Subject: Hand-cranked material lift with forks

We hire out equipment to shop fitters and small warehouses. They keep asking for a wheeled material lift with forks that one person can push about and crank up by hand, as there is often no power on site. We expect to take 1,000 a year and want to buy them at about €1,500 each.

The loads are crates of up to 140 kg, 600 to 800 mm wide and up to 500 mm deep, with their weight in the middle. Many stand on blocks, 100 mm clear of the floor. Others stand on plinths 800 mm wide, which the front of the machine has to go round. They go up to 2.7 m. They also go on to shop counters that are closed down to the floor, so the forks must reach at least 400 mm in past the counter's front.

Our doorways are 2,040 mm high and 900 mm wide. Parked, the lift has a bay 850 mm deep; anything that comes off without tools may be taken off. The fixings in our vans allow 220 kg, and nothing on the lift may run up on the road.

Cranking should take no more than 120 N at the hand, and no more than 120 turns from bottom to top. The load must stay where it is when the hand lets go.

It will be used on level floors, in dry but dusty and unheated buildings, for about twenty lifts a day. With the full load at the top we want at least 30% in hand against tipping forward. If the load hangs on a rope or chain, that must have a breaking strength of at least five times its greatest pull.

---

## What the counter and the doorway demand

The closed counter settles most of the layout: nothing on the floor can reach under the load. The doorway then limits the mast to 2,040 mm, while the forks must reach 2,700 mm.

I design for 1,560 N (159 kg) at 300 mm from the fork's face, above the brief's 140 kg at 250 mm. The load cases are:

- **Tipping:** the load's centre is 255 mm ahead of the front axle, so it tips with 1,560 × 0.255 = 398 Nm.
- **Mast:** at full height the rope lifts 416 mm behind the load's centre. The couple is 1,560 × 0.416 = 649 Nm.
- **Front wheels:** on the point of tipping they carry everything, (196 + 159) × 9.81 / 2 = 1.74 kN each.

## Options weighed

| Choice | Alternative | Why it loses at the brief's limits |
|---|---|---|
| Iron block behind the mast | Long legs under the load | The closed counter stops them |
| | No block | 30% reserve on the brief's load needs 366 Nm. The other 85 kg would have to centre 0.44 m behind the axle, and the mast is only 0.14 m behind it |
| | Concrete block | About three times the volume. For the same moment at the same width and height, the lift grows to more than 950 mm deep; the bay is 850 |
| Two-stage mast | One stage | These rails lift the carriage 1,425 mm, so the forks stop at 1,500 mm |
| Aluminium rails, 23 kg | Same section in steel | 67 kg, which takes the lift to 240 kg |
| Sliding front legs | Fixed legs | 800 mm between them plus 97 mm for each leg is about 995 mm; the door is 900 |
| 5 mm rope, 19.4 kN | 4 mm rope | About 12.4 kN by section, 3.2 times the pull against the hold-down |

The block weighs about 111 kg and is centred 575 mm behind the front axle: 111 × 9.81 × 0.575 = 626 Nm, before the frame adds its share.

## A mast that telescopes on dry rollers

Two fixed channel rails hold two inner rails, all 1,910 mm long. The inner frame rises 1,510 mm and the carriage climbs 1,425 mm within it. Fork height goes from 75 to 3,010 mm.

At the top, the fixed rollers and the inner frame's foot rollers are still 324 mm apart. Each carries 649 / 0.324 / 2 = 1.0 kN. The carriage's rollers, 275 mm apart, carry slightly more while it climbs: 1,560 × 0.376 / 0.275 / 2 = 1.07 kN. On a 16 mm bore 26 mm long that is 2.6 MPa, which acetal takes dry. The price decides against ball-bearing rollers, and grease would hold the dust.

Rollers have 1.2 mm of play in their tracks and 1 mm at each side button, so welded cross members bolt up without shims. A groove inside each fixed rail keeps the M8 nuts from turning, and the rollers pass over them.

## One rope, two speeds

The rope runs from the drum over the head, under the inner frame, over its top and round the carriage to an anchor on the inner frame. The carriage hangs on two falls and rises first. When it meets the top crosspiece, both stages rise together at twice the rate.

A drum turn winds about 188 mm on the mean coil, and the gear is 57:13. That makes 66 crank turns for the carriage and 35 for the mast.

I estimate the greatest rope pull in lifting at 2.35 kN with friction. On the third layer of rope, with an efficiency of 0.85, the hand force is 2,350 × 34.5 / (180 × 4.385 × 0.85) = 121 N. With the brief's 140 kg it is about 111 N. A pessimistic view of friction gives 176 N at 159 kg, or about 160 N at 140 kg. Gearing that down to 120 N would take a ratio of about 5.8 and 135 turns, so I keep 4.4 and test it. If the test shows more than 120 N, the mast's rollers must get ball bearings after all, at their price.

## Legs that narrow for the door

Each leg has a 50 mm square stub in a 60 × 4.5 mm base tube, with 0.5 mm of play a side. A sprung pin holds it in one of four holes, 55 mm apart. The lift's weight always takes up the play in the same direction, so the stubs are welded 1° askew and the mast stands upright.

## Forks and hold-down

The forks hang on two 20 mm tubes and slide off once their linch pins are out, which clears the parking bay. They can go on upside down for about 550 mm more height. Their tips point up 1.2° against the mast's lean under load.

For the road, a lever swings over the lowered carriage, which is cranked snug against it. The taut rope then pulls the inner frame down on to its seats as well.

## Pieces and processes

At 1,000 a year, stock tube and flat blanks need no press tools. About 3.8 km of each rail section does justify its die.

| Pieces | Material | Process | What it asks of the shape |
|---|---|---|---|
| Rails | Aluminium 6061-T6 | Extrude, saw, drill, anodise | Rounded corners; one die serves both sides |
| Plates, cheeks, quadrants, lever | S355, 3, 5 and 6 mm | Laser cut, powder coat | Holes wider than the plate is thick |
| Fork blades, winch shelf, latch arm | S355 | Laser cut, fold, powder coat | Holes clear of bends |
| Handle brackets | S235 | Laser cut, fold, powder coat | Same |
| Frame tubes | S355 | Saw, drill, weld, powder coat | Square ends, vents |
| Fork tubes | S355 | Saw, taper ends, drill, zinc | Stock drawn tube |
| Counterweight | Grey iron | Sand cast, drill, paint | Draft; one core for saddle and six pockets |
| Rollers, side buttons | Acetal | Turn from rod | Running clearance |
| Roller axles | 11SMnPb30 | Turn, tap, zinc | Thread right through |
| Handle bar; its sleeve; manual tube | Aluminium; EPDM; PVC | Cut to length; tap and anodise the bar | Stock sections |

Bought in are the winch with its load brake and crank, wheels, braked castors, sheaves with sealed bearings, rope, index plungers, pins, collars and fasteners.

## Order of assembly

1. Weld and coat the frames.
2. Bolt the fixed rails into the foot; add the winch shelf, handle brackets and hold-down.
3. Build the inner frame round its carriage and lower it in from above.
4. Fit the head, then the upper stops and top rollers.
5. Bolt on the rear frame with its castors, and push in the legs.
6. Lower the block on to its beam and bolt it.
7. Fit the handle and manual tube, reeve the rope, then add fork tubes and forks.
8. Run the full stroke and proof load it.

## Check against the brief

| Target | Verdict |
|---|---|
| 140 kg, centred 250 mm out | Designed for 159 kg at 300 mm, but strength isn't shown yet: the stresses in forks, fork tubes, rails, legs and welds must be worked out; proof load to confirm |
| Crates 600 to 800 mm wide, 500 mm deep | Met: forks 520 mm across, 570 mm long |
| Enter a 100 mm gap | Met: forks highest at the tips, 87 mm; with the legs out, the wheels pass outside the crate |
| Lift to 2.7 m | Met: 3,010 mm |
| Go round an 800 mm plinth | Met: 904 mm between the wheel bolts' ends, legs out |
| Reach 400 mm past a counter | Met: 475 mm ahead of the wheels |
| Doorway 2,040 × 900 mm | Met: 2,017 mm high; 769 mm over the legs, 829 mm with both castors swung out |
| Bay 850 mm deep | Met: 744 mm, forks off |
| 220 kg | Met: 196 kg |
| One person pushes it | Not shown: the push that starts it, at 336 kg with the crate, must be measured |
| Nothing runs up in the van | Held by the hold-down; to be tested |
| 120 N at the crank | To be tested: 111 N by sum, up to about 160 N on a pessimistic estimate |
| 120 turns | Met: about 101 |
| Load stays put | By the winch's load brake; to be tested |
| 30% against tipping | Met by estimate: the block's 626 Nm alone keeps 30% on the brief's load until it leans 626 / (1.3 × 1,373) − 0.205 = 0.146 m forward; with the frame, 60% with the mast leaning; about 46% with forks inverted and a tall load |
| Rope five times its pull | Met by estimate in lifting: 19.4 / 2.35 = 8.3. Open against the hold-down: if someone puts 120 N on the crank against the hold-down and the winch loses nothing, the pull is 120 × 180 × 4.385 / 24.5 = 3.87 kN, and 19.4 / 3.87 = 5.0. That asks for a strong grade of rope; a 16 kN one would reach only about 4.1. A harder push still takes it below five, and the winch is rated for only 350 kg (3.43 kN). Before release the crank needs a torque limit and the winch a higher rating; the model has neither |
| Dust, no heating, twenty lifts a day | Dry rollers, sealed sheaves, coated steel; wear to be tested, and the winch's brake in frost. Fatigue of welds, rails and rope is still to be worked out, once the buyer says for how many years |
| €1,500 | Not costed: prices for all pieces, bought parts and labour must be added up before release. Stock tube, flat blanks, dry rollers, an iron block and a bought winch serve it |

The trade-offs I accept, all but the second:

- Fully raised and loaded, it tips at a slope of about 2.4°, so it is for level floors only.
- If someone cranks hard with the hold-down still on, the lever sees about 6 kN with the usual losses, and the sheaves see up to 2 × 3.87 = 7.7 kN without them. The sheaves are rated for 800 kg (7.8 kN), as 600 kg (5.9 kN) would fall 24% short. Small spots at notches and weld ends may still yield. That is a miss and can't stay so, as these parts also hold crates overhead: the steel at those spots must be thickened until a sum with the same rope pull shows that it no longer yields, at some cost in weight. The model below has neither this thicker steel nor ball-bearing rollers; the steel holds up its release, and the rollers wait for the crank test.
- The fork tubes' ends stay open.

design.py (build123d, millimetres) builds the pieces and their assembly, and ends with product, the parts list, where each made piece names the folder of its shop programs. Its other words: bodies: what moves as one, the first standing still; joins: how the copies of a body hold; joints: a tree, each at 0 in the pose drawn; stops: copies that meet at the end of a range; couples: gears, screws, belts and cables; cables: drawn only; order: each copy with the way it comes from, and how far; show: about six seconds of the product at work; carries: the load of its use; yearly: how many are made in a year; spec: the ratings, loads, sizes and flows of such a product. Part 1 of 3:

FILE: design.py
"""Counterweighted material lift: a two-stage roller mast, raised by a hand winch. The forks point to +x."""
import math

from build123d import *


NEAR, FAR = SIDES = (-1, 1)
THICK, PLATE, SHEET = 6, 5, 3  # steel thicknesses
CLEAR = {6: 6.6, 8: 9, 10: 11, 12: 13}  # clearance holes, by metric thread
FIT = 0.25  # a side, where a piece slides in between two walls that its bolts then draw tight
SLEEVES = {6: (10, 1.5), 10: (16, 2.5), 12: (17, 2)}  # diameter and wall of the tubes that bolts clamp through
SLEEVE_PLAY = 0.5
VENT = 8  # in hollows that are welded shut
WALL, BEAM_W, BEAM_H = 3, 25, 50  # the rectangular tube of the fixed cross members
CROSS_W = 20  # the cross members of inner frame, carriage and shelf are narrower
CLOSE, SUNK_HEAD = 8.4, 2.24 * 8  # hole that locates an M8 screw; head of ISO 10642
BEAM_SLEEVE_L = BEAM_H - WALL + 1  # stands 1 proud for the nut

# Mast: x = 0 is the line of the rail bolts
MAST_Y, RAIL_FOOT, RAIL_TOP = 245, 105, 2015  # MAST_Y: over the ribs
RAIL_X, RIB, GROOVE_X, RIB_X, REBATE, RAIL_ROUND = 32, 3, 5.5, 11, 2, 0.8
RAIL_WIDE, RAIL_WEB, RAIL_GUSSET, TRACK = 44, 4, 5, 50  # TRACK: between the flanges
NUT_GROOVE, NUT_RIB, NUT_ROUND = 13.6, 9, 0.4  # two ribs inside the web keep the ISO 4032 M8 nuts from turning, and the rollers pass over them
INNER_X, INNER_WEB, TOP_TRACK, RECESS, NOTCH = 22.5, 8, 35, 28, 57  # the inner rail's outer flanges reach into the channel
INNER_FRONT = 39  # a load that is pushed home slides on this face, and nothing on the mast stands proud of it
INNER_BACK, TRACK_X, LIP = -28, 4, 4  # the carriage's track, whose lips keep its rollers in
ROLLER_W, ROLLER_TREAD, ROLLER_HUB, ROLLER_BORE, ROLLER_EDGE, ROLLER_GAP = 26, 19, 26, 16, 1, 0.5
ROLLER_PLAY = 1.2  # more than an extruded track may be under size
AXLE_COLLAR, AXLE_RIM, AXLE_POCKET, AXLE_SINK, AXLE_PLAY = 24, 2, 12, 5, 0.2  # the acetal runs dry
AXLE_L = AXLE_RIM + ROLLER_W + ROLLER_GAP
BUTTON_D, BUTTON_T, BUTTON_STEM, BUTTON_GRIP = 28, 2, 4.5, 0.1  # on each axle's end, it keeps the roller on and takes the side load
SIDE_PLAY = 1  # at each button; it takes up the tolerance of the weldments
ROLLER_ROOM = AXLE_L + BUTTON_T + SIDE_PLAY
NUT_Y = MAST_Y - RIB - RAIL_WEB
FLOOR_Y = NUT_Y - NUT_RIB
WEB_Y = FLOOR_Y - ROLLER_ROOM  # over the webs of the inner rails
INSIDE_Y = WEB_Y - INNER_WEB
TOP_BOLTS = (1927, 1966, 2005)  # the two lower head screws also hold the up stop and the top roller
SPARE_Z, SPARE_HOLE = (1686, 1728), 6  # empty holes in the groove; a third lies between the handle's screws
FOOT_ROLLER_Z = 132
MAST_TRAVEL, CARRIAGE_TRAVEL, RAISED = 1510, 1425, 395
STOP_W, STOP_T, STOP_L = 30, 20, 25  # a block on each inner rail meets one on the outer rail
STOP_Z = TOP_BOLTS[0] - STOP_L - MAST_TRAVEL
CROSS_X, CROSS_END, CROSS_PITCH = (0, -6), 10, 30  # bottom and top crosspiece; countersunk screws leave them no play to twist in
CROSS_Z = (184, RAIL_TOP - BEAM_H / 2)
CROSS_SCREWS = [(x, z + s * CROSS_PITCH / 2) for x, z in zip(CROSS_X, CROSS_Z) for s in SIDES]

# Rope and pulleys: the fall that lifts the mast hangs at y = 0
ROPE, PULLEY_D, PULLEY_R, GROOVE_R, GROOVE_ANGLE = 5, 76, 33, 3, 20  # PULLEY_R: to the rope's middle
PULLEY_W, PULLEY_HUB, PULLEY_HUB_D, PULLEY_PIN, PULLEY_HOLE = 16, 21, 20, 10, 10.5
CLEVIS_L, CLEVIS_END, SPLIT_HOLE = 40, 4.5, 3.2  # clevis pin ISO 2341 B
BOX_W, BOX_T, BOX_BACK, BOX_MOUTH = 90, 30, 42, 23  # the box round a pulley is also its rope guard; the hub floats in it by 3
HEAD_PULLEY_X, HEAD_PULLEY_Z, GUARD, PULLEY_NOSE, GUARD_NOSE = -70, 1893, 44, 18, 8
CHEEKS_T = PULLEY_HUB + 2 * (FIT + SHEET)  # over two cheeks
FOOT_SKEW, HORN_W, HORN_H = 50, 10, 30  # the foot pulley stands askew under its crosspiece, and so passes the winch plate
FALL_X = CROSS_X[1] + CROSS_W / 2 + BOX_T / 2  # plane of the carriage's two falls
EYE_W, EYE_L = 10, 75  # the rope's dead end
ANCHOR_OUT = (BOX_T - EYE_W) / 2

# Base
FOOT_TOP, FOOT_FRONT, FOOT_BACK, FOOT_KNEE = 265, 11, -170, 122
FOOT_BOLTS = (120, 185, 250)
SIDE_BOLTS = list(zip((-134, -160, -134), FOOT_BOLTS))
BASE_X, BASE_TUBE, BASE_WALL, BASE_Y = -65, 60, 4.5, 306
BASE_Z = RAIL_FOOT - BASE_TUBE / 2
SEAT_W, SEAT_T, SEAT_L, SEAT_Y = 30, 8, 100, 261
LUG_W, LUG_T = 30, 10  # the rail's back stands against it
LOCK_Y, BOSS_AF, BOSS_H = 283, 24, 17
PLUNGER_THREAD, PLUNGER_PITCH, PLUNGER_L, PLUNGER_PIN, PLUNGER_NECK, LOCK_TRAVEL = 12, 1.5, 20, 6, 24, 6  # index plunger M12 x 1.5
LEG, LEG_BACK, LEG_FRONT, LEG_Y, LEG_Z = 60, -117, 83, 342, 71
STUB, STUB_L, STUB_HOLE, LEG_STEP, LEG_STEPS = 50, 305, 8, 55, 3  # square tube that slides in the base tube
STUB_TWIST = 1  # it is welded askew by its play, which the weight takes up, so that the mast stands upright
STUB_Y = LEG_Y - LEG / 2
WHEEL_D, WHEEL_W, WHEEL_X, CHEEK_BACK, CHEEK_KNEE, CHEEK_NOSE = 100, 40, 140, 30, 90, 13
SIDE_FRONT, SIDE_HEEL, SIDE_WAIST, SIDE_SHOULDER = -121, -230, -288, -390
SIDE_Y = MAST_Y + PLATE + FIT  # inside the side plates
TIE_X, TIE_Z, TIE_VENT = -210, 202, 12
CASTOR_X, CASTOR_Y, CASTOR_H, CASTOR_D, CASTOR_W, CASTOR_TRAIL, CASTOR_TURN = -435, 313, 165, 127, 32, 38, -20
CASTOR_PLATE, CASTOR_HOLES, CASTOR_T, CASTOR_HUB, CASTOR_RACE = (102, 114), 76, 3, 40, 11  # 4 x 4 1/2 inch castor plate
WHEEL_RIM, CASTOR_RIM, TREAD_KEY = 86, 95, 2  # a rib on each rim locks the tread
PAD_L, PAD_W, BEAM_Y = 106, 2 * (CASTOR_Y - SIDE_Y - PLATE), 330
BEAM_TOP = CASTOR_H + PLATE + BEAM_H
WEIGHT_L, WEIGHT_W, WEIGHT_UP, WEIGHT_WAIST, WEIGHT_DOWN = 238, 474, 89, 50, 92
WEIGHT_DRAFT, WEIGHT_CORNER, WEIGHT_ROUND, WEIGHT_BOLT_Y = 2, 14, 7, 170
SADDLE_W, SADDLE_ROUND, CORE_DRAFT = 28, 4, 1  # the groove that sits on the beam
POCKETS, POCKET_L, POCKET_W, POCKET_TOP, POCKET_ROUND = 6, 180, 24, 54, 6  # cored from below, so that no iron is over 60 thick
POCKET_PITCH = 2 * WEIGHT_BOLT_Y / (POCKETS - 1)
EYE_THREAD, EYE_DEPTH = 10, 22  # lifting thread for an eye bolt, shut by a small screw
PANEL_X, PANEL_L, PANEL_W, PANEL_DEPTH = -69, 34, 170, 4

# Head, handle, shelf
BRACKET_FRONT = 11
TOP_EDGES, TOP_KNEES = (1917, 2017), (-42, -113)
TOP_HOLES_X, TOP_HOLES_Z, TOP_HOLE, TOP_NOSE = (-220, -142), 1970, 14, 17
HEAD_X, HEAD_W, HEAD_H = -73, 60, 40
HANDLE_Z, HANDLE_PITCH, HANDLE_X, HANDLE_H, HANDLE_KNEE, HANDLE_NOSE = 1378, 76, -350, 106, -223, 18
SLOT_BACK, SLOT_KNEE, SLOT_FRONT, SLOT_H, SLOT_NOSE = -244, -218, -104, 40, 11
FINGER_ROOT, FINGER_GAP, TAB_H, TAB_L = -50, 50, 40, 35
BAR_D, BAR_THREAD, SLEEVE_D, SLEEVE_BORE, SLEEVE_L = 22, 25, 32, 21.4, 470
HANDLE_BOLTS = (HANDLE_Z - HANDLE_PITCH / 2, HANDLE_Z + HANDLE_PITCH / 2)
SHELF_TOP, SHELF_BACK, SHELF_FRONT, SHELF_STEP, SHELF_KNEE, SHELF_LOW, SHELF_HEEL = 981, -121, -45, 962, 943, 872, -51
SHELF_BOLTS, SHELF_W, SHELF_BEND = (882, 952), 90, 7.5  # SHELF_W: the short folded top, on the near side only
SHELF_EAR = [(SHELF_HEEL, SHELF_LOW), (BRACKET_FRONT, SHELF_LOW), (BRACKET_FRONT, SHELF_STEP), (SHELF_FRONT, SHELF_STEP)]
LIP_Y, LIP_W, LIP_DROP = -217, 34, 40  # folded down from the top, behind the near rail
SHELF_TUBE_Z, SHELF_LAND, WINCH_LAP = 919, 4, 43  # a tube behind the mast joins the shelf to the far cheek, and the winch plate laps it
MANUAL_D, MANUAL_WALL, MANUAL_X, MANUAL_Z, MANUAL_L, CLIP_Z, CLIP_T = 42, 2, -29, 992, 305, (1071, 1220), 2.8
CLIP_SCREW, CLIP_PILOT, CLIP_HOLE = 4.8, 3.7, 5.5  # tapping screws
MANUAL_Y = -MAST_Y - CLIP_T - MANUAL_D / 2

# Hold-down: the empty carriage is cranked snug against it; it bears 6 kN, if the crank is turned on as for a full load
LATCH_X, LATCH_Z, LATCH_R, QUADRANT_R, QUADRANT_TOP, LEVER_W, LEVER_L = -65, 541, 32, 44, 16, 26, 70
LEVER_Y, LEVER_HUB, LEVER_GAP, LATCH_PLAY = 138, 32, 1, 0.2  # the lever turns between two quadrants, and is wider there
LATCH_PIVOT, PIVOT_L, PIVOT_THREAD, PIVOT_THREAD_L = 10, 16, 8, 13  # shoulder screw ISO 7379, so that its nut can't pinch the lever
LATCH_PIN, PIN_GRIP, PIN_TIP = 8, 15, 8  # ball lock pin 8 x 15
LATCH_ARM_X, LATCH_BEND, LATCH_KNEE, LATCH_NOSE_H = -37, 9, 205, 120  # the arm is folded round the far rail, and tapers from its knee to its nose
LATCH_FOOT_X, LATCH_FOOT_H, LATCH_PITCH = 18, 180, 150
CLEVIS_W = THICK + 2 * (LEVER_GAP + SHEET)
LATCH_MIDDLE = LATCH_Z + (QUADRANT_TOP - QUADRANT_R) / 2
LATCH_BOLTS = [LATCH_MIDDLE + s * LATCH_PITCH / 2 for s in SIDES]

# Winch, with its origin on the drum's axis: it hangs by its mast side, and is open under the drum
DRUM_Y, DRUM_Z, DRUM_CORE, DRUM_FLANGE, FLANGE_T, DRUM_BACK, DRUM_FRONT = -30, 1050, 44, 124, 3, -112, -62
WINCH_BACK, WINCH_FRONT, WINCH_T, WINCH_PLAY = -142, -50, 4, 0.2
COVER_R, COVER_W, COVER_T, COVER_ROUND, COVER_NOSE = 66, 18, 1.5, 5, 22
YOKE_Y, YOKE_TOP, YOKE_LOW = 95, 16, -33  # the frame's two sides are joined beside the drum
GEAR_X, SHAFT_SHOULDER, SHAFT_END = DRUM_BACK - 16, WINCH_BACK + WINCH_T + COVER_T + WINCH_PLAY, WINCH_FRONT - 0.5
CRANK_R, HUB_X, HUB, GRIP_X, GRIP_L = 180, -181, 27, -217, 102
MODULE, PINION_TEETH, GEAR_TEETH, MEAN_COIL = 2, 13, 57, 60  # MEAN_COIL: the rope builds up on the drum
MESH_ANGLE = 20  # the crank's shaft lies so far below level from the drum's axis
SHAFT_Y = MODULE * (PINION_TEETH + GEAR_TEETH) / 2 * math.cos(math.radians(MESH_ANGLE))
SHAFT_Z = -SHAFT_Y * math.tan(math.radians(MESH_ANGLE))
SHAFT_D, BUSH_D = 14, 18
WINCH_PITCH, WINCH_EDGE, WINCH_MIDDLE = (140, 70), 14, -13  # four M8 bolts round the drum
WINCH_FACE = [pitch + 2 * WINCH_EDGE for pitch in WINCH_PITCH]
WINCH_HOLES = [(s * WINCH_PITCH[0] / 2, WINCH_MIDDLE + t * WINCH_PITCH[1] / 2) for s in SIDES for t in SIDES]
SHELF_TUBE_X = WINCH_FRONT - CROSS_W / 2

# Carriage and forks, lowered
FORK_Z, FORK_W, FORK_L, FORK_PLAY, UPRIGHT_X, UPRIGHT_T, UPRIGHT_L = 75, 80, 570, 0.5, 67, 40, 404
FORK_TILT = 1.2  # the tips point up, either way round, against the mast's bending under load
BLADE_W, BLADE_T, BLADE_HEEL, BLADE_TOE, BLADE_POINT, BLADE_SLIT = 95, 4, 47, 21, 31, 42
HEEL_RIB_H, DRAIN = 38, 12
FORK_TUBES, FORK_TUBE_D, FORK_TUBE_HOLE, FORK_TUBE_Y, LINCH_HOLE = (218, 455), 20, 20.5, 266, 5
FORK_TUBE_LEAD, FORK_TUBE_TAPER, FORK_TUBE_EDGE = 3, 1.5, 0.5  # the taper leads the fork on
COLLAR_D, COLLAR_W = 32, 14  # DIN 705 collars keep the tubes in the carriage while the forks are off
CARRIAGE_Y = INSIDE_Y - ROLLER_ROOM  # over the side plates
CARRIAGE_BACK, CARRIAGE_NOSE = -18, 18
CARRIAGE_ROLLERS, CARRIAGE_TUBES = (237, 512), (275, 473)  # a tube next to each roller takes its side load
CARRIAGE_FOOT, CARRIAGE_STOP = CROSS_Z[0] + BEAM_H / 2, CROSS_Z[1] - BEAM_H / 2 - CARRIAGE_TRAVEL
FORK = Location((UPRIGHT_X, 0, FORK_TUBES[1]), (0, -FORK_TILT, 0)) * Pos(0, 0, -FORK_TUBES[1])  # tilted about the upper tube
LINCH_D, LINCH_L, LINCH_HEAD, LINCH_TALL, LINCH_RING, LINCH_WIRE, LINCH_TURNS = 4.5, 42, 8.5, 8, 45, 2, (90, 195)  # DIN 11023
LINCH_OUT = 27.2  # from the tube's middle to the pin's head, when the ring bears on the tube
FORK_Y = CARRIAGE_Y + COLLAR_W + FORK_PLAY + FORK_W / 2
SHIM_D, SHIM_T = 28, 2  # DIN 988 ring between fork and pin
LINCH_Y = FORK_Y + FORK_W / 2 + SHIM_T + LINCH_HOLE / 2

UP = (Align.CENTER, Align.CENTER, Align.MIN)
DOWN = (Align.CENTER, Align.CENTER, Align.MAX)


def facing(x, y, z, way):
    """A place whose z axis points the given way."""
    return Plane((x, y, z), z_dir=way).location


def side_holes(centres, d):
    """Cuts holes along y, at (x, z), through the part being built."""
    with Locations(*[Location((x, 0, z), (90, 0, 0)) for x, z in centres]):
        Cylinder(d / 2, 4 * MAST_Y, mode=Mode.SUBTRACT)


def box_tube(w, h, length, wall=WALL, plane=Plane.XZ):
    """Rectangular stock tube about its middle; along y unless another plane is given."""
    with BuildPart() as tube:
        with BuildSketch(plane):
            RectangleRounded(w, h, 1.5 * wall)
            RectangleRounded(w - 2 * wall, h - 2 * wall, 0.5 * wall, mode=Mode.SUBTRACT)
        extrude(amount=length / 2, both=True)
    return tube.part


def ring(outside, bore, length):
    with BuildPart() as sleeve:
        Cylinder(outside / 2, length, align=UP)
        Hole(bore / 2)
    return sleeve.part


def bolt_sleeve(thread, length):
    d, wall = SLEEVES[thread]
    return ring(d, d - 2 * wall, length)


def sleeve_hole(thread):
    return SLEEVES[thread][0] + SLEEVE_PLAY


def drilled(part, *holes):
    """The part with (place, diameter, depth) holes; each goes in against its place's z axis."""
    with BuildPart() as piece:
        add(part)
        for place, d, depth in holes:
            with Locations(place):
                Cylinder(d / 2, depth, align=DOWN, mode=Mode.SUBTRACT)
    return piece.part


def flat_plate(corners, holes=(), round_off=2, thickness=PLATE):
    """An upright plate about y = 0, from its (x, z) corners and its (centres, diameter) holes."""
    with BuildPart() as plate:
        with BuildSketch(Plane.XZ) as outline:
            Polygon(*corners, align=None)
            if round_off:
                fillet(outline.vertices(), round_off)
            for centres, d in holes:
                with Locations(*centres):
                    Circle(d / 2, mode=Mode.SUBTRACT)
        extrude(amount=thickness / 2, both=True)
    return plate.part


def nosed(corners, centre, r):
    """A face that runs counter-clockwise through the corners and closes round a tangent nose."""
    def touch(point, turn):
        dx, dz = point[0] - centre[0], point[1] - centre[1]
        return math.atan2(dz, dx) + turn * math.acos(r / math.hypot(dx, dz))
    start, end = touch(corners[-1], 1), touch(corners[0], -1)
    with BuildSketch() as face:
        with BuildLine():
            nose = CenterArc(centre, r, math.degrees(start), math.degrees(end - start) % 360)
            Polyline(nose @ 1, *corners, nose @ 0)
        make_face()
    return face.sketch


# ---------------------------------------------------------------- base
def make_foot_plate():
    back, low = BASE_X - BASE_TUBE / 2, BASE_Z - BASE_TUBE / 2
    return flat_plate([(FOOT_FRONT, RAIL_FOOT), (FOOT_FRONT, FOOT_TOP), (FOOT_BACK, FOOT_TOP), (FOOT_BACK, FOOT_KNEE),
                       (back - PLATE, low), (back, low), (back, RAIL_FOOT)],
                      [([(0, z) for z in FOOT_BOLTS] + SIDE_BOLTS, CLEAR[8])])


def make_foot_lug():
    with BuildPart() as lug:
        Box(LUG_T, LUG_W, FOOT_TOP - RAIL_FOOT, align=UP)
    return lug.part


def make_mast_seat():
    with BuildPart() as seat:
        Box(SEAT_W, SEAT_L, SEAT_T, align=DOWN)
    return seat.part


def make_base_tube():
    return drilled(box_tube(BASE_TUBE, BASE_TUBE, 2 * BASE_Y, BASE_WALL),
                   *[(Pos(0, s * LOCK_Y, BASE_TUBE / 2), CLEAR[PLUNGER_THREAD], BASE_WALL) for s in SIDES])


def make_lock_boss():
    with BuildPart() as boss:
        with BuildSketch():
            RegularPolygon(BOSS_AF / 2, 6, major_radius=False)
        extrude(amount=BOSS_H)
        Hole(PLUNGER_THREAD / 2)
    return boss.part


def make_leg_tube():
    return box_tube(LEG, LEG, LEG_FRONT - LEG_BACK, plane=Plane.YZ)


def leg_holes():
    return [STUB_L / 2 - (STUB_Y - LOCK_Y) - k * LEG_STEP for k in range(LEG_STEPS + 1)]


def make_leg_stub():
    return drilled(box_tube(STUB, STUB, STUB_L), *[(Pos(0, y, STUB / 2), STUB_HOLE, WALL) for y in leg_holes()])


def make_wheel_cheek():
    """About the axle."""
    top, back = LEG_Z + LEG / 2 - WHEEL_D / 2, CHEEK_BACK - WHEEL_X
    with BuildPart() as cheek:
        with BuildSketch(Plane.XZ):
            add(nosed([(CHEEK_KNEE - WHEEL_X, top), (back, top), (back, -CHEEK_NOSE)], (0, 0), CHEEK_NOSE))
            Circle(CLEAR[12] / 2, mode=Mode.SUBTRACT)
        extrude(amount=PLATE / 2, both=True)
    return cheek.part


def make_side_plate():
    back = CASTOR_X + BEAM_W / 2
    return flat_plate([(SIDE_FRONT, RAIL_FOOT), (SIDE_FRONT, FOOT_TOP), (SIDE_SHOULDER, FOOT_TOP), (back, BEAM_TOP + PLATE),
                       (back, CASTOR_H), (SIDE_WAIST, CASTOR_H), (SIDE_HEEL, RAIL_FOOT)],
                      [(SIDE_BOLTS, CLEAR[8]), ([(TIE_X, TIE_Z)], TIE_VENT)])


def make_tie_tube():
    return box_tube(BEAM_W, BEAM_H, 2 * SIDE_Y)


def make_castor_beam():
    """Each bolt of the counterweight has a sleeve that comes up through the bottom wall and bears on the top one."""
    places = [s * WEIGHT_BOLT_Y for s in SIDES]
    return drilled(box_tube(BEAM_W, BEAM_H, 2 * BEAM_Y), *[(Pos(0, y, BEAM_H / 2), CLEAR[12], BEAM_H) for y in places],
                   *[(facing(0, y, -BEAM_H / 2, (0, 0, -1)), sleeve_hole(12), 2 * WALL) for y in places])


def make_weight_sleeve():
    return bolt_sleeve(12, BEAM_SLEEVE_L)


def make_castor_pad():
    with BuildPart() as pad:
        with BuildSketch():
            RectangleRounded(PAD_L, PAD_W, 3)
            with GridLocations(CASTOR_HOLES, CASTOR_HOLES, 2, 2):
                Circle(CLEAR[8] / 2, mode=Mode.SUBTRACT)
        extrude(amount=PLATE)
    return pad.part

def weight_block():
    """The outside, about the top of the castor beam, where the mould parts."""
    draft = WEIGHT_WAIST * math.tan(math.radians(WEIGHT_DRAFT))
    with BuildPart() as block:
        for z, back, front, ends in ((0, 0, 0, 0), (-WEIGHT_WAIST, draft, draft, draft), (-WEIGHT_DOWN, 16, 4, 25)):  # set in by
            with BuildSketch(Plane.XY.offset(z)):
                with Locations(((back - front) / 2, 0)):
                    RectangleRounded(WEIGHT_L - back - front, WEIGHT_W - 2 * ends, WEIGHT_CORNER)
        loft(ruled=True)
        with BuildSketch():
            RectangleRounded(WEIGHT_L, WEIGHT_W, WEIGHT_CORNER)
        extrude(amount=WEIGHT_UP, taper=WEIGHT_DRAFT)
        fillet(block.faces().sort_by(Axis.Z)[-1].edges(), WEIGHT_ROUND)
        with BuildSketch(Plane.XY.offset(WEIGHT_UP)):  # sunk name panel
            with Locations((PANEL_X, 0)):
                RectangleRounded(PANEL_L, PANEL_W, 10)
        extrude(amount=-PANEL_DEPTH, taper=15, mode=Mode.SUBTRACT)
        fillet(block.faces().filter_by(Plane.XY).sort_by(Axis.Z)[-2].edges(), 3)
    return block.part

def weight_hollow():
    """The saddle, and the pockets across it; the ribs between them sit on the beam."""
    mouth = SADDLE_W / 2 + WEIGHT_DOWN * math.tan(math.radians(CORE_DRAFT))
    with BuildPart() as hollow:
        with BuildSketch(Plane.XY.offset(-WEIGHT_DOWN)):
            with GridLocations(0, POCKET_PITCH, 1, POCKETS):
                RectangleRounded(POCKET_L, POCKET_W, POCKET_ROUND + 3)
        extrude(amount=WEIGHT_DOWN + POCKET_TOP, taper=CORE_DRAFT)
        fillet(hollow.edges().group_by(Axis.Z)[-1], POCKET_ROUND)
        with BuildSketch(Plane.XZ) as saddle:
            Polygon((mouth, -WEIGHT_DOWN), (SADDLE_W / 2, 0), (-SADDLE_W / 2, 0), (-mouth, -WEIGHT_DOWN), align=None)
            fillet(saddle.vertices().group_by(Axis.Y)[-1], SADDLE_ROUND)
        extrude(amount=WEIGHT_W / 2 + SADDLE_W, both=True)
    return hollow.part


def make_counterweight():
    with BuildPart() as weight:
        add(weight_block())
        add(weight_hollow(), mode=Mode.SUBTRACT)
        with Locations((0, 0, WEIGHT_UP)):
            Hole(EYE_THREAD / 2, EYE_DEPTH)
            with GridLocations(0, 2 * WEIGHT_BOLT_Y, 1, 2):
                Hole(CLEAR[12] / 2)
    return weight.part


# ---------------------------------------------------------------- mast
def outer_profile():
    """The channel's corners; y runs outward, and is 0 on the ribs."""
    x, face, web, floor = TRACK / 2, -RIB, NUT_Y - MAST_Y, FLOOR_Y - MAST_Y
    ribs = [(GROOVE_X, face), (GROOVE_X, 0), (RIB_X, 0), (RIB_X, face)]
    inside = [(RAIL_X, -RAIL_WIDE), (x, -RAIL_WIDE), (x, web - RAIL_GUSSET), (x - RAIL_GUSSET, web),
              (RIB_X, web), (RIB_X, floor), (NUT_GROOVE / 2, floor), (NUT_GROOVE / 2, web)]
    return [*ribs, (RAIL_X, face), *inside, *[(-a, b) for a, b in reversed(inside)],
            (-RAIL_X, face - REBATE), (-x, face - REBATE), (-x, face), *[(-a, b) for a, b in reversed(ribs)]]


def inner_profile():
    """Two channels back to back: the outer one for the top roller, the lipped one for the carriage; y runs outward, and is 0 on the web's outer face."""
    tip = -INNER_WEB - RECESS
    flange = [(INNER_X, 0), (INNER_X, RECESS), (TOP_TRACK / 2, RECESS), (TOP_TRACK / 2, 0)]
    lip = [(TRACK / 2, -INNER_WEB), (TRACK / 2, tip + LIP), (TRACK / 2 - LIP, tip + LIP), (TRACK / 2 - LIP, tip)]
    return [(INNER_FRONT, tip), (INNER_FRONT, 0), *flange, *[(-x, y) for x, y in reversed(flange)], (INNER_BACK, 0), (INNER_BACK, tip),
            *[(TRACK_X - x, y) for x, y in reversed(lip)], *[(TRACK_X + x, y) for x, y in lip]]


def extrusion(corners, side):
    """Near and far rails come from one die, and are turned end for end."""
    with BuildPart() as rail:
        with BuildSketch(Plane.XY.offset(RAIL_FOOT)):
            with BuildLine():
                FilletPolyline(*[(x, side * y) for x, y in corners], radius=[NUT_ROUND if abs(x) == NUT_GROOVE / 2 else RAIL_ROUND for x, _ in corners], close=True)
            make_face()
        extrude(amount=RAIL_TOP - RAIL_FOOT, dir=(0, 0, 1))
    return rail.part


def web_holes(side):
    """Heights of the holes through an outer rail's web, by diameter."""
    return {CLOSE: [*FOOT_BOLTS, *SHELF_BOLTS, *HANDLE_BOLTS, *TOP_BOLTS, *(LATCH_BOLTS if side == FAR else ())],
            SPARE_HOLE: [HANDLE_Z, *SPARE_Z], **({CLIP_PILOT: CLIP_Z} if side == NEAR else {})}


def outer_rail(side):
    with BuildPart() as rail:
        add(extrusion(outer_profile(), side))
        for d, heights in web_holes(side).items():
            side_holes([(0, z) for z in heights], d)
    return rail.part


def inner_rail(side):
    with BuildPart() as rail:
        add(extrusion(inner_profile(), side))
        with Locations((0, side * RECESS / 2, RAIL_FOOT)):  # the foot roller reaches the channel here
            Box(2 * RAIL_X, RECESS, NOTCH, align=UP, mode=Mode.SUBTRACT)
        side_holes([(0, FOOT_ROLLER_Z)], CLOSE)
        with Locations(*[outward(x, 0, z, side) for x, z in CROSS_SCREWS], inward(0, -INNER_WEB, STOP_Z, side)):
            CounterSinkHole(CLOSE / 2, SUNK_HEAD / 2, counter_sink_angle=90)
    return rail.part


def make_near_outer_rail():
    return outer_rail(NEAR)


def make_far_outer_rail():
    return outer_rail(FAR)


def make_near_inner_rail():
    return inner_rail(NEAR)


def make_far_inner_rail():
    return inner_rail(FAR)


def make_up_stop():
    with BuildPart() as stop:
        Box(STOP_W, STOP_T, STOP_L)
        side_holes([(0, 0)], 8)
    return stop.part


def make_crosspiece():
    """The holes take the rope's anchor at the top, and are vents at the bottom."""
    front = facing(CROSS_W / 2, PULLEY_R, 0, (1, 0, 0))
    return drilled(box_tube(CROSS_W, BEAM_H, 2 * (INSIDE_Y - CROSS_END)), (front, sleeve_hole(10), WALL), (front, CLEAR[10], CROSS_W))


def make_crosspiece_end():
    with BuildPart() as end:
        Box(CROSS_W, CROSS_END, BEAM_H)
        side_holes([(0, s * CROSS_PITCH / 2) for s in SIDES], 8)
    return end.part


def roller(track, tread_w):
    with BuildPart() as wheel:
        with Locations((0, 0, ROLLER_W)):
            Cylinder((track - ROLLER_PLAY) / 2, tread_w, align=DOWN)
            chamfer(wheel.edges().filter_by(GeomType.CIRCLE), ROLLER_EDGE)
            Cylinder(ROLLER_HUB / 2, ROLLER_W, align=DOWN)
            Hole(ROLLER_BORE / 2)
    return wheel.part


def make_guide_roller():
    """On the carriage, where its hub passes between the lips, and at the foot of the inner rails."""
    return roller(TRACK, ROLLER_TREAD)


def make_top_roller():
    return roller(TOP_TRACK, ROLLER_W)


def make_roller_axle():
    """Tapped, so that its screw goes in from the open side of the web or plate."""
    with BuildPart() as axle:
        Cylinder(AXLE_COLLAR / 2, AXLE_RIM, align=UP)
        Cylinder((ROLLER_BORE - AXLE_PLAY) / 2, AXLE_L, align=UP)
        with Locations((0, 0, AXLE_L)):
            CounterBoreHole(8 / 2, AXLE_POCKET / 2, AXLE_SINK)
    return axle.part


def make_side_button():
    with BuildPart() as button:
        Cylinder(BUTTON_D / 2, BUTTON_T, align=UP)
        chamfer(button.edges().group_by(Axis.Z)[-1], ROLLER_EDGE)
        Cylinder((AXLE_POCKET + BUTTON_GRIP) / 2, BUTTON_STEM, align=DOWN)
    return button.part


def make_foot_cheek():
    """About the foot pulley's bolt, y up. The rope presses the floor of its notch against the crosspiece, so no weld bears the lift."""
    skew, top = math.radians(FOOT_SKEW), BOX_BACK + HORN_H
    middle, half = (CHEEKS_T - SHEET) / 2 * math.tan(skew), (CROSS_W + SHEET * math.sin(skew)) / 2 / math.cos(skew) + FIT
    with BuildPart() as cheek:
        with BuildSketch():
            add(nosed([(middle + half + HORN_W, BOX_BACK - HORN_W), (middle + half + HORN_W, top), (-PULLEY_NOSE, top), (-PULLEY_NOSE, 0)], (0, -GUARD), GUARD_NOSE))
            with Locations((middle, top)):
                Rectangle(2 * half, 2 * HORN_H, mode=Mode.SUBTRACT)
            Circle(PULLEY_HOLE / 2, mode=Mode.SUBTRACT)
            with Locations((0, -GUARD)):
                Circle(CLEAR[6] / 2, mode=Mode.SUBTRACT)
        extrude(amount=SHEET)
    return cheek.part


def make_pulley_box():
    """About the pulley's pin; the rope comes in from +y."""
    tube = Pos(0, (BOX_MOUTH - BOX_BACK) / 2) * box_tube(BOX_W, BOX_T, BOX_BACK + BOX_MOUTH)
    return drilled(tube, (Pos(0, 0, BOX_T / 2), PULLEY_HOLE, BOX_T))


def make_anchor_sleeve():
    """Bears on the crosspiece's back wall, so that the bolt can't crush the tube."""
    return bolt_sleeve(10, CROSS_W - WALL + ANCHOR_OUT)


# ---------------------------------------------------------------- head, handle, shelf, hold-down
def make_top_bracket():
    (low, high), (low_knee, high_knee) = TOP_EDGES, TOP_KNEES
    with BuildPart() as bracket:
        with BuildSketch(Plane.XZ) as outline:
            add(nosed([(low_knee, low), (BRACKET_FRONT, low), (BRACKET_FRONT, high), (high_knee, high)], (TOP_HOLES_X[0], TOP_HOLES_Z), TOP_NOSE))
            fillet(outline.vertices().group_by(Axis.X)[-1], 10)
        extrude(amount=PLATE / 2, both=True)
        side_holes([(0, z) for z in TOP_BOLTS], CLEAR[8])
        side_holes([(x, TOP_HOLES_Z) for x in TOP_HOLES_X], TOP_HOLE)  # for loading wheels
    return bracket.part


def make_head_tube():
    return drilled(box_tube(HEAD_W, HEAD_H, 2 * MAST_Y), (facing(0, MAST_Y / 2, -HEAD_H / 2, (0, 0, -1)), VENT, WALL))


def make_head_cheek():
    """About the pulley's bolt."""
    top, back, nose = RAIL_TOP - HEAD_H - HEAD_PULLEY_Z, HEAD_X - HEAD_W / 2 - HEAD_PULLEY_X, PULLEY_NOSE
    with BuildPart() as cheek:
        with BuildSketch(Plane.XZ):
            add(nosed([(back + HEAD_W, top), (back, top), (back, -nose)], (0, 0), nose))
            add(nosed([(back, -nose), (back, nose)], (-GUARD, 0), GUARD_NOSE))  # ear for the rope guard
        extrude(amount=SHEET / 2, both=True)
        side_holes([(0, 0)], PULLEY_HOLE)
        side_holes([(-GUARD, 0)], CLEAR[6])
    return cheek.part


def make_guard_sleeve():
    return bolt_sleeve(6, PULLEY_HUB)


def make_handle_bracket():
    """The tab between the fingers is bent inward, to +y, and bears on the back of the rail."""
    tab = -RAIL_X - 2 * PLATE  # where its bend begins
    with BuildPart() as bracket:
        with BuildSketch(Plane.XZ) as outline:
            add(nosed([(HANDLE_KNEE, -HANDLE_H / 2), (BRACKET_FRONT, -HANDLE_H / 2), (BRACKET_FRONT, HANDLE_H / 2), (HANDLE_KNEE, HANDLE_H / 2)],
                      (HANDLE_X, 0), HANDLE_NOSE))
            with Locations((FINGER_ROOT, 0)):
                Rectangle(HANDLE_H, FINGER_GAP, align=(Align.MIN, Align.CENTER), mode=Mode.SUBTRACT)
                Rectangle(tab - FINGER_ROOT, TAB_H, align=(Align.MIN, Align.CENTER))
            fillet(outline.vertices().group_by(Axis.X)[-1], 5)
            slot = nosed([(SLOT_KNEE, -SLOT_H / 2), (SLOT_FRONT, -SLOT_H / 2), (SLOT_FRONT, SLOT_H / 2), (SLOT_KNEE, SLOT_H / 2)], (SLOT_BACK, 0), SLOT_NOSE)
            add(slot, mode=Mode.SUBTRACT)
            fillet(outline.vertices().filter_by_position(Axis.X, SLOT_FRONT - 1, SLOT_FRONT + 1), 6)
        extrude(amount=PLATE)
        with BuildSketch(Plane.XY):
            with BuildLine():
                FilletPolyline((FINGER_ROOT, -PLATE / 2), (-RAIL_X - PLATE / 2, -PLATE / 2), (-RAIL_X - PLATE / 2, TAB_L), radius=1.5 * PLATE)
            trace(line_width=PLATE)
        extrude(amount=TAB_H / 2, both=True)
        side_holes([(0, s * HANDLE_PITCH / 2) for s in SIDES], CLEAR[8])
        side_holes([(HANDLE_X, 0)], CLEAR[10])
    return bracket.part


def make_handle_bar():
    with BuildPart() as bar:
        Cylinder(BAR_D / 2, 2 * MAST_Y)
    return drilled(bar.part, *[(facing(0, 0, s * MAST_Y, (0, 0, s)), 10, BAR_THREAD) for s in SIDES])


def make_handle_sleeve():
    return ring(SLEEVE_D, SLEEVE_BORE, SLEEVE_L)


def make_winch_shelf():
    """The near cheek, with its short folded top; a lip folded down from the top lies behind the rail."""
    y, z, lip, radius = -MAST_Y - PLATE / 2, SHELF_TOP - PLATE / 2, SHELF_FRONT + SHELF_BEND + PLATE / 2, SHELF_BEND + PLATE / 2
    with BuildPart() as shelf:
        with BuildSketch(Plane.YZ):
            with BuildLine():
                FilletPolyline((y, SHELF_LOW), (y, z), (y - PLATE / 2 + SHELF_W, z), radius=radius)
            trace(line_width=PLATE)
        extrude(amount=-SHELF_BACK, both=True)
        with BuildSketch(Plane.XZ) as side:
            Polygon((SHELF_BACK, SHELF_TOP), (SHELF_BACK, SHELF_KNEE), *SHELF_EAR, (SHELF_FRONT, SHELF_TOP), align=None)
            fillet(side.vertices().filter_by_position(Axis.Y, SHELF_LOW, SHELF_STEP), 3)
        extrude(amount=MAST_Y + PLATE, both=True, mode=Mode.INTERSECT)
        fillet(shelf.edges().filter_by(Axis.Z).group_by(Axis.Y)[-1], PLATE)
        with BuildSketch(Plane.XZ.offset(-LIP_Y)):
            with BuildLine():
                FilletPolyline((SHELF_FRONT - PLATE, z), (lip, z), (lip, SHELF_TOP - LIP_DROP), radius=radius)
            trace(line_width=PLATE)
        extrude(amount=LIP_W / 2, both=True)
        side_holes([(0, z) for z in SHELF_BOLTS], CLEAR[8])
    return shelf.part


def make_shelf_cheek():
    """Ends the tube at the far rail, and has its vent."""
    back, half = SHELF_TUBE_X - CROSS_W / 2 - SHELF_LAND, BEAM_H / 2 + SHELF_LAND
    return flat_plate([(SHELF_FRONT, SHELF_TUBE_Z + half), (back, SHELF_TUBE_Z + half), (back, SHELF_TUBE_Z - half), *SHELF_EAR],
                      [([(0, z) for z in SHELF_BOLTS], CLEAR[8]), ([(SHELF_TUBE_X, SHELF_TUBE_Z)], VENT)], 3)


def make_shelf_tube():
    return box_tube(CROSS_W, BEAM_H, 2 * MAST_Y)


def make_winch_plate():
    """About the drum's axis. It stands up from the mast side of the shelf tube, and the winch hangs on it."""
    half, top, low = WINCH_FACE[0] / 2, WINCH_MIDDLE + WINCH_FACE[1] / 2, SHELF_TUBE_Z + BEAM_H / 2 - WINCH_LAP - DRUM_Z
    return flat_plate([(-half, low), (half, low), (half, top), (-half, top)], [(WINCH_HOLES, CLEAR[8])], 10, THICK)


def make_latch_arm():
    """Its foot lies on the outside of the far rail, and it reaches in behind it. Its step stops the lever just past level."""
    y, tip, step = MAST_Y + THICK / 2, LEVER_Y - CLEVIS_W / 2, LATCH_Z - LEVER_W / 2 - FIT - LATCH_MIDDLE
    riser, nose, foot = tip + CLEVIS_W - SHEET, LATCH_NOSE_H / 2, LATCH_FOOT_H / 2
    with BuildPart() as arm:
        with BuildSketch(Plane.XY.offset(LATCH_MIDDLE)):
            with BuildLine():
                FilletPolyline((LATCH_FOOT_X, y), (LATCH_ARM_X, y), (LATCH_ARM_X, tip), radius=LATCH_BEND + THICK / 2)
            trace(line_width=THICK)
        extrude(amount=foot, both=True)
        with BuildSketch(Plane.YZ.shift_origin((0, 0, LATCH_MIDDLE))) as back:
            Polygon((tip, step), (tip, -nose), (LATCH_KNEE, -foot), (y + THICK, -foot), (y + THICK, foot), (LATCH_KNEE, foot), (riser, nose), (riser, step), align=None)
            fillet([v for v in back.vertices() if abs(v.Y) > nose / 2 and v.X < y], 10)
        extrude(amount=THICK - LATCH_ARM_X, both=True, mode=Mode.INTERSECT)
        fillet(arm.edges().filter_by(Axis.Y).group_by(Axis.X)[-1], 5)
        side_holes([(0, z) for z in LATCH_BOLTS], CLEAR[8])
    return arm.part


def make_latch_quadrant():
    """About the pivot; the pin goes in below it with the lever up, and behind it with the lever over the carriage."""
    with BuildPart() as quadrant:
        with BuildSketch(Plane.XZ) as side:
            with Locations((-QUADRANT_R, -QUADRANT_R)):
                Rectangle(QUADRANT_R + LATCH_ARM_X - THICK / 2 - LATCH_X, QUADRANT_R + QUADRANT_TOP, align=Align.MIN)
            fillet(side.vertices().group_by(Axis.X)[0].sort_by(Axis.Y)[0], QUADRANT_R)
            fillet(side.vertices().group_by(Axis.Y)[-1].sort_by(Axis.X)[0], 10)
        extrude(amount=SHEET / 2, both=True)
        side_holes([(0, 0)], LATCH_PIVOT + LATCH_PLAY / 2)
        side_holes([(0, -LATCH_R), (-LATCH_R, 0)], LATCH_PIN + LATCH_PLAY / 2)
    return quadrant.part


def make_latch_lever():
    """Between the quadrants, its toe meets the arm when it stands upright."""
    x, toe = LEVER_W / 2, LATCH_ARM_X - THICK / 2 - FIT - LATCH_X
    side = [(LEVER_HUB / 2, 0), (x, QUADRANT_TOP), (x, LEVER_L)]
    return flat_plate([(-x, -QUADRANT_R), (toe, -QUADRANT_R), (toe, -LEVER_W), *side, *[(-a, b) for a, b in reversed(side)]],
                      [([(0, 0)], LATCH_PIVOT + LATCH_PLAY), ([(0, -LATCH_R)], LATCH_PIN + LATCH_PLAY)], 6, THICK)


def make_manual_tube():
    return ring(MANUAL_D, MANUAL_D - 2 * MANUAL_WALL, MANUAL_L)

# ---------------------------------------------------------------- carriage and forks
def make_carriage_plate():
    """Its foot and its top are the stops that meet the crosspieces."""
    low, high = [(FORK * Pos(0, 0, z)).position for z in FORK_TUBES]
    front = TRACK_X + TRACK / 2 - LIP
    return flat_plate([(CARRIAGE_BACK, CARRIAGE_FOOT), (front, CARRIAGE_FOOT), (UPRIGHT_X - UPRIGHT_T / 2, low.Z - 25), (low.X + CARRIAGE_NOSE, low.Z - 25),
                       (high.X + CARRIAGE_NOSE, high.Z + 15), (INNER_FRONT, high.Z + 47), (front, CARRIAGE_STOP), (CARRIAGE_BACK, CARRIAGE_STOP)],
                      [([(low.X, low.Z), (high.X, high.Z)], FORK_TUBE_HOLE), ([(TRACK_X, z) for z in CARRIAGE_ROLLERS], CLOSE),
                       ([(CROSS_X[1], z) for z in CARRIAGE_TUBES], VENT)], 4)


def make_carriage_tube():
    return box_tube(CROSS_W, BEAM_H, 2 * (CARRIAGE_Y - PLATE))

def make_fork_tube():
    r, bore = FORK_TUBE_D / 2, FORK_TUBE_D / 2 - WALL
    end = [(r, FORK_TUBE_Y - FORK_TUBE_LEAD), (r - FORK_TUBE_TAPER, FORK_TUBE_Y), (bore + FORK_TUBE_EDGE, FORK_TUBE_Y), (bore, FORK_TUBE_Y - FORK_TUBE_EDGE)]
    with BuildPart() as tube:
        with BuildSketch():
            Polygon(*end, *[(x, -y) for x, y in reversed(end)], align=None)
        revolve(axis=Axis.Y)
        with Locations(*[(0, s * LINCH_Y) for s in SIDES]):
            Hole(LINCH_HOLE / 2)
    return tube.part


def make_fork_upright():
    with BuildPart() as upright:
        add(Pos(0, 0, UPRIGHT_L / 2) * box_tube(UPRIGHT_T, FORK_W, UPRIGHT_L, plane=Plane.XY))
        side_holes([(0, z - FORK_Z) for z in FORK_TUBES], FORK_TUBE_HOLE)
    return upright.part


def make_fork_blade():
    """A tapered channel; its origin is on top, under the middle of the upright."""
    heel, tip, y = -UPRIGHT_T / 2, UPRIGHT_T / 2 + FORK_L, (BLADE_W - BLADE_T) / 2
    with BuildPart() as blade:
        with BuildSketch(Plane.YZ.offset(heel)):
            with BuildLine():
                FilletPolyline((-y, -BLADE_HEEL), (-y, -BLADE_T / 2), (y, -BLADE_T / 2), (y, -BLADE_HEEL), radius=1.5 * BLADE_T)
            trace(line_width=BLADE_T)
        extrude(amount=tip - heel)
        with BuildSketch(Plane.XZ):
            Polygon((-heel, -BLADE_HEEL), (tip, -BLADE_HEEL), (tip, -3 * BLADE_T), (tip - BLADE_POINT, -BLADE_TOE), align=None)
        extrude(amount=BLADE_W, both=True, mode=Mode.SUBTRACT)
        with Locations(*[(tip - BLADE_SLIT / 2, s * (BLADE_W / 2 - BLADE_T), -BLADE_T) for s in SIDES]):  # the bends stop short of the point
            Box(BLADE_SLIT, 2 * BLADE_T, 2 * BLADE_T, mode=Mode.SUBTRACT)
        Hole(DRAIN / 2)  # drains the upright
    return blade.part


def make_heel_rib():
    """Two stand in each blade, under the upright's walls, and lead its moment into the flanges."""
    x = BLADE_W / 2 - BLADE_T
    return flat_plate([(-x, -HEEL_RIB_H), (x, -HEEL_RIB_H), (x, -BLADE_T), (x - BLADE_T, 0), (BLADE_T - x, 0), (-x, -BLADE_T)], round_off=0)


# ---------------------------------------------------------------- bought
def screw(d, length, head):
    """ISO 4762 "cap", ISO 7380 "button", ISO 4017 "hex", ISO 10642 "sunk", ISO 4026 "set" or a tapping screw's "pan"."""
    with BuildPart() as part:
        if head == "hex":
            with BuildSketch():
                RegularPolygon(ACROSS[d] / 2, 6, major_radius=False)
            extrude(amount={6: 4, 8: 5.3, 10: 6.4, 12: 7.5}[d])
        elif head == "sunk":
            Cone(d / 2, SUNK_HEAD / 2, (SUNK_HEAD - d) / 2, align=DOWN)
        elif head != "set":
            across, high, round_off, key = {("cap", 6): (10, 6, 0.5, 5), ("cap", 8): (13, 8, 0.7, 6), ("button", 8): (14, 4.4, 3.6, 5),
                                            ("button", 10): (17.5, 5.5, 4.5, 6), ("pan", CLIP_SCREW): (9.1, 4, 2, 4)}[head, d]
            Cylinder(across / 2, high, align=UP)
            fillet(part.edges().group_by(Axis.Z)[-1], round_off)
            with BuildSketch(Plane.XY.offset(high)):
                RegularPolygon(key / 2, 6, major_radius=False)
            extrude(amount=-high / 2, mode=Mode.SUBTRACT)
        Cylinder(d / 2, length, align=DOWN)
        if head in ("sunk", "set"):
            with BuildSketch():
                RegularPolygon({6: 3, 8: 5}[d] / 2, 6, major_radius=False)
            extrude(amount=-d / 2, mode=Mode.SUBTRACT)
    return part.part


ACROSS = {6: 10, 8: 13, 10: 16, 12: 18}


def nut(d, locking=True):
    """ISO 7040, or ISO 4032 without its insert."""
    body, high = {6: (5.2, 7), 8: (6.8, 9.2), 10: (8.4, 11.4), 12: (10.8, 14.4)}[d]
    with BuildPart() as part:
        with BuildSketch():
            RegularPolygon(ACROSS[d] / 2, 6, major_radius=False)
        extrude(amount=body)
        if locking:
            Cylinder(0.45 * ACROSS[d], high, align=UP)
        Hole(d / 2)
    return part.part


def make_lever_bolt():
    """About the end of its shoulder."""
    head = 7
    with BuildPart() as bolt:
        with Locations((0, 0, PIVOT_L)):
            Cylinder(8, head, align=UP)
        chamfer(bolt.edges().group_by(Axis.Z)[-1], 0.7)
        with BuildSketch(Plane.XY.offset(PIVOT_L + head)):
            RegularPolygon(2.5, 6, major_radius=False)
        extrude(amount=-4.2, mode=Mode.SUBTRACT)
        Cylinder(LATCH_PIVOT / 2, PIVOT_L, align=UP)
        Cylinder(PIVOT_THREAD / 2, PIVOT_THREAD_L, align=DOWN)
    return bolt.part


def make_plunger_body():
    with BuildPart() as body:
        with BuildSketch():
            RegularPolygon(7, 6, major_radius=False)
        extrude(amount=7)
        Cylinder(5.5, PLUNGER_NECK, align=UP)
        Cylinder(PLUNGER_THREAD / 2, PLUNGER_L, align=DOWN)
        Hole(PLUNGER_PIN / 2 + 0.03)
    return body.part


def headed_pin(d, length, knob_d, knob_h):
    with BuildPart() as pin:
        Cylinder(knob_d / 2, knob_h, align=UP)
        fillet(pin.edges().filter_by(GeomType.CIRCLE), 2)
        Cylinder(d / 2, length, align=DOWN)
        chamfer(pin.edges().group_by(Axis.Z)[0], d / 10)
    return pin.part


def make_pulley():
    flank = math.radians(GROOVE_ANGLE)
    centre = PULLEY_R - ROPE / 2 + GROOVE_R
    foot = (centre - GROOVE_R * math.sin(flank), GROOVE_R * math.cos(flank))
    half = [foot, (PULLEY_D / 2, foot[1] + (PULLEY_D / 2 - foot[0]) * math.tan(flank)), (PULLEY_D / 2, PULLEY_W / 2), (PULLEY_HUB_D / 2 + 0.05, PULLEY_W / 2)]
    with BuildPart() as pulley:
        with BuildSketch(Plane.XZ):
            with BuildLine():
                ThreePointArc(foot, (centre - GROOVE_R, 0), (foot[0], -foot[1]))
                Polyline(*half, *[(x, -z) for x, z in reversed(half)])
            make_face()
        revolve(axis=Axis.Z)
    return pulley.part


def make_pulley_hub():
    """The bearing's inner ring, between its two seals."""
    with BuildPart() as hub:
        Cylinder(PULLEY_HUB_D / 2, PULLEY_HUB)
        with Locations(*[facing(0, 0, s * (PULLEY_W / 2 + 0.1), (0, 0, s)) for s in SIDES]):
            Cylinder(PULLEY_HUB_D / 2 + 4, 1, align=UP)
        Hole(PULLEY_PIN / 2 + 0.01)
    return hub.part


def make_pulley_pin():
    with BuildPart() as pin:
        Cylinder(9, 4, align=UP)
        Cylinder(PULLEY_PIN / 2, CLEVIS_L, align=DOWN)
        ends = pin.edges().group_by(Axis.Z)
        chamfer(ends[0] + ends[-1], 1)
        with Locations(along_x(0, 0, CLEVIS_END - CLEVIS_L)):
            Hole(SPLIT_HOLE / 2)
    return pin.part


def make_split_pin():
    """Opened; about the middle of the pin that it goes through."""
    wire, leg, out = 1.4, 0.75, PULLEY_PIN / 2 + 0.2
    half = [(leg + 8, -out - 5), (leg, -out), (leg, out), (leg + 2, out + 1.3), (leg + 2, out + 5)]
    with BuildPart() as pin:
        with BuildLine(Plane.YZ) as path:
            FilletPolyline(*half, *[(-y, z) for y, z in reversed(half)], radius=wire)
        with BuildSketch(path.wires()[0] ^ 0):
            Circle(wire / 2)
        sweep(path=path.wires()[0])
    return pin.part


def make_fork_collar():
    return drilled(ring(COLLAR_D, FORK_TUBE_D + 0.05, COLLAR_W), (along_x(COLLAR_D / 2, 0, COLLAR_W / 2), 6, COLLAR_D / 2))


def tread(d, width, rim):
    with BuildPart() as tyre:
        Cylinder(d / 2, width)
        fillet(tyre.edges().filter_by(GeomType.CIRCLE), (d - rim) / 4)
        Hole(rim / 2)
        Cylinder(rim / 2 + TREAD_KEY, width / 3, mode=Mode.SUBTRACT)
    return tyre.part


def make_wheel_centre():
    with BuildPart() as centre:
        Cylinder(WHEEL_RIM / 2, WHEEL_W)
        Cylinder(WHEEL_RIM / 2 + TREAD_KEY, WHEEL_W / 3)
        with BuildSketch(Plane.XY.offset(WHEEL_W / 2), Plane.XY.offset(-WHEEL_W / 2)):  # pockets between six ribs
            Circle(38)
            Circle(27, mode=Mode.SUBTRACT)
            with PolarLocations(0, 3):
                Rectangle(WHEEL_D, 9, mode=Mode.SUBTRACT)
        extrude(amount=WHEEL_W / 2 - 3, both=True, mode=Mode.SUBTRACT)
        Hole(20.1)
    return centre.part


def make_wheel_hub():
    """The bearings with their thread guards and spacer tube."""
    with BuildPart() as hub:
        Cylinder(20, WHEEL_W + 2)
        with Locations(*[facing(0, 0, s * (WHEEL_W / 2 + 0.2), (0, 0, s)) for s in SIDES]):
            Cone(22, 10, (LEG - WHEEL_W) / 2 - 0.2 - FIT, align=UP)
        Hole(6.05)
    return hub.part


def make_castor_plate():
    with BuildPart() as plate:
        with BuildSketch():
            RectangleRounded(*CASTOR_PLATE, 8)
            with GridLocations(CASTOR_HOLES, CASTOR_HOLES, 2, 2):
                Circle(CLEAR[8] / 2, mode=Mode.SUBTRACT)
        extrude(amount=-CASTOR_T)
        with Locations((0, 0, -CASTOR_T)):
            Cylinder(32, CASTOR_RACE / 2 - 0.1, align=DOWN)  # upper race
            Cylinder(6, CASTOR_RACE + CASTOR_T + 0.1, align=DOWN)  # king pin
        with Locations((0, 0, -2 * CASTOR_T - CASTOR_RACE - 0.1)):
            Cylinder(10, 3, align=DOWN)
    return plate.part


def make_castor_fork():
    top, axle, outside = -CASTOR_T - CASTOR_RACE, CASTOR_D / 2 - CASTOR_H, CASTOR_HUB / 2 + CASTOR_T
    with BuildPart() as fork:
        with BuildSketch(Plane.XZ):
            add(nosed([(2, top - 28), (34, top - 4), (34, top), (-CASTOR_TRAIL - 2, top)], (-CASTOR_TRAIL, axle), 14))
        extrude(amount=outside, both=True)
        with Locations((0, 0, top - CASTOR_T)):
            Box(2 * CASTOR_D, CASTOR_HUB, CASTOR_H, align=DOWN, mode=Mode.SUBTRACT)
        with Locations((0, 0, top)):
            Cylinder(34, CASTOR_RACE / 2, align=UP)  # lower race
            Hole(6.1)
        with Locations(Location((-CASTOR_TRAIL, 0, axle), (90, 0, 0))):
            Cylinder(5, 2 * outside + 16)
        for y in (-outside, outside + CASTOR_T + 6.2):  # head and nut of the axle; the brake lever lies under the nut
            with BuildSketch(Plane.XZ.offset(-y)):
                with Locations((-CASTOR_TRAIL, axle)):
                    RegularPolygon(8, 6, major_radius=False)
            extrude(amount=6)
    return fork.part


def make_castor_centre():
    with BuildPart() as centre:
        Cylinder(CASTOR_RIM / 2, CASTOR_W)
        Cylinder(CASTOR_RIM / 2 + TREAD_KEY, CASTOR_W / 3)
        with Locations((0, 0, CASTOR_W / 2), (0, 0, -CASTOR_W / 2)):
            Cylinder(CASTOR_RIM / 2 - 6, 14, mode=Mode.SUBTRACT)
        Cylinder(22, CASTOR_HUB - 0.4)
        Hole(5.1)
    return centre.part


def make_castor_brake():
    """A rocker on the axle that squeezes the fork against the hub."""
    with BuildPart() as brake:
        with BuildSketch(Plane.XZ):
            RectangleRounded(100, 22, 5)
            Circle(5.1, mode=Mode.SUBTRACT)
        extrude(amount=-CASTOR_T)
        with Locations(*[(s * 36, 9, 9.5) for s in SIDES]):
            Box(18, 18, CASTOR_T)
    return brake.part


def along_x(x, y=0, z=0):
    return Location((x, y, z), (0, 90, 0))


def spur_gear(teeth, shift, turn):
    """Involute teeth with the given profile shift; one tooth stands at the angle turn."""
    pitch, pressure = MODULE * teeth / 2, math.radians(20)
    base, root, tip = pitch * math.cos(pressure), pitch + (shift - 1.25) * MODULE, pitch + (shift + 1) * MODULE
    half = (math.pi / 2 + 2 * shift * math.tan(pressure) - 0.1) / teeth + math.tan(pressure) - pressure
    def flank(r):
        roll = math.acos(min(1, base / r))
        return half - math.tan(roll) + roll
    radii = [root + (tip - root) * k / 4 for k in range(5)]
    tooth = [(r, -flank(r)) for r in radii] + [(r, flank(r)) for r in reversed(radii)]
    with BuildSketch() as gear:
        Polygon(*[Vector(r, 0).rotate(Axis.Z, turn + 360 * k / teeth + math.degrees(a)) for k in range(teeth) for r, a in tooth], align=None)
    return gear.sketch
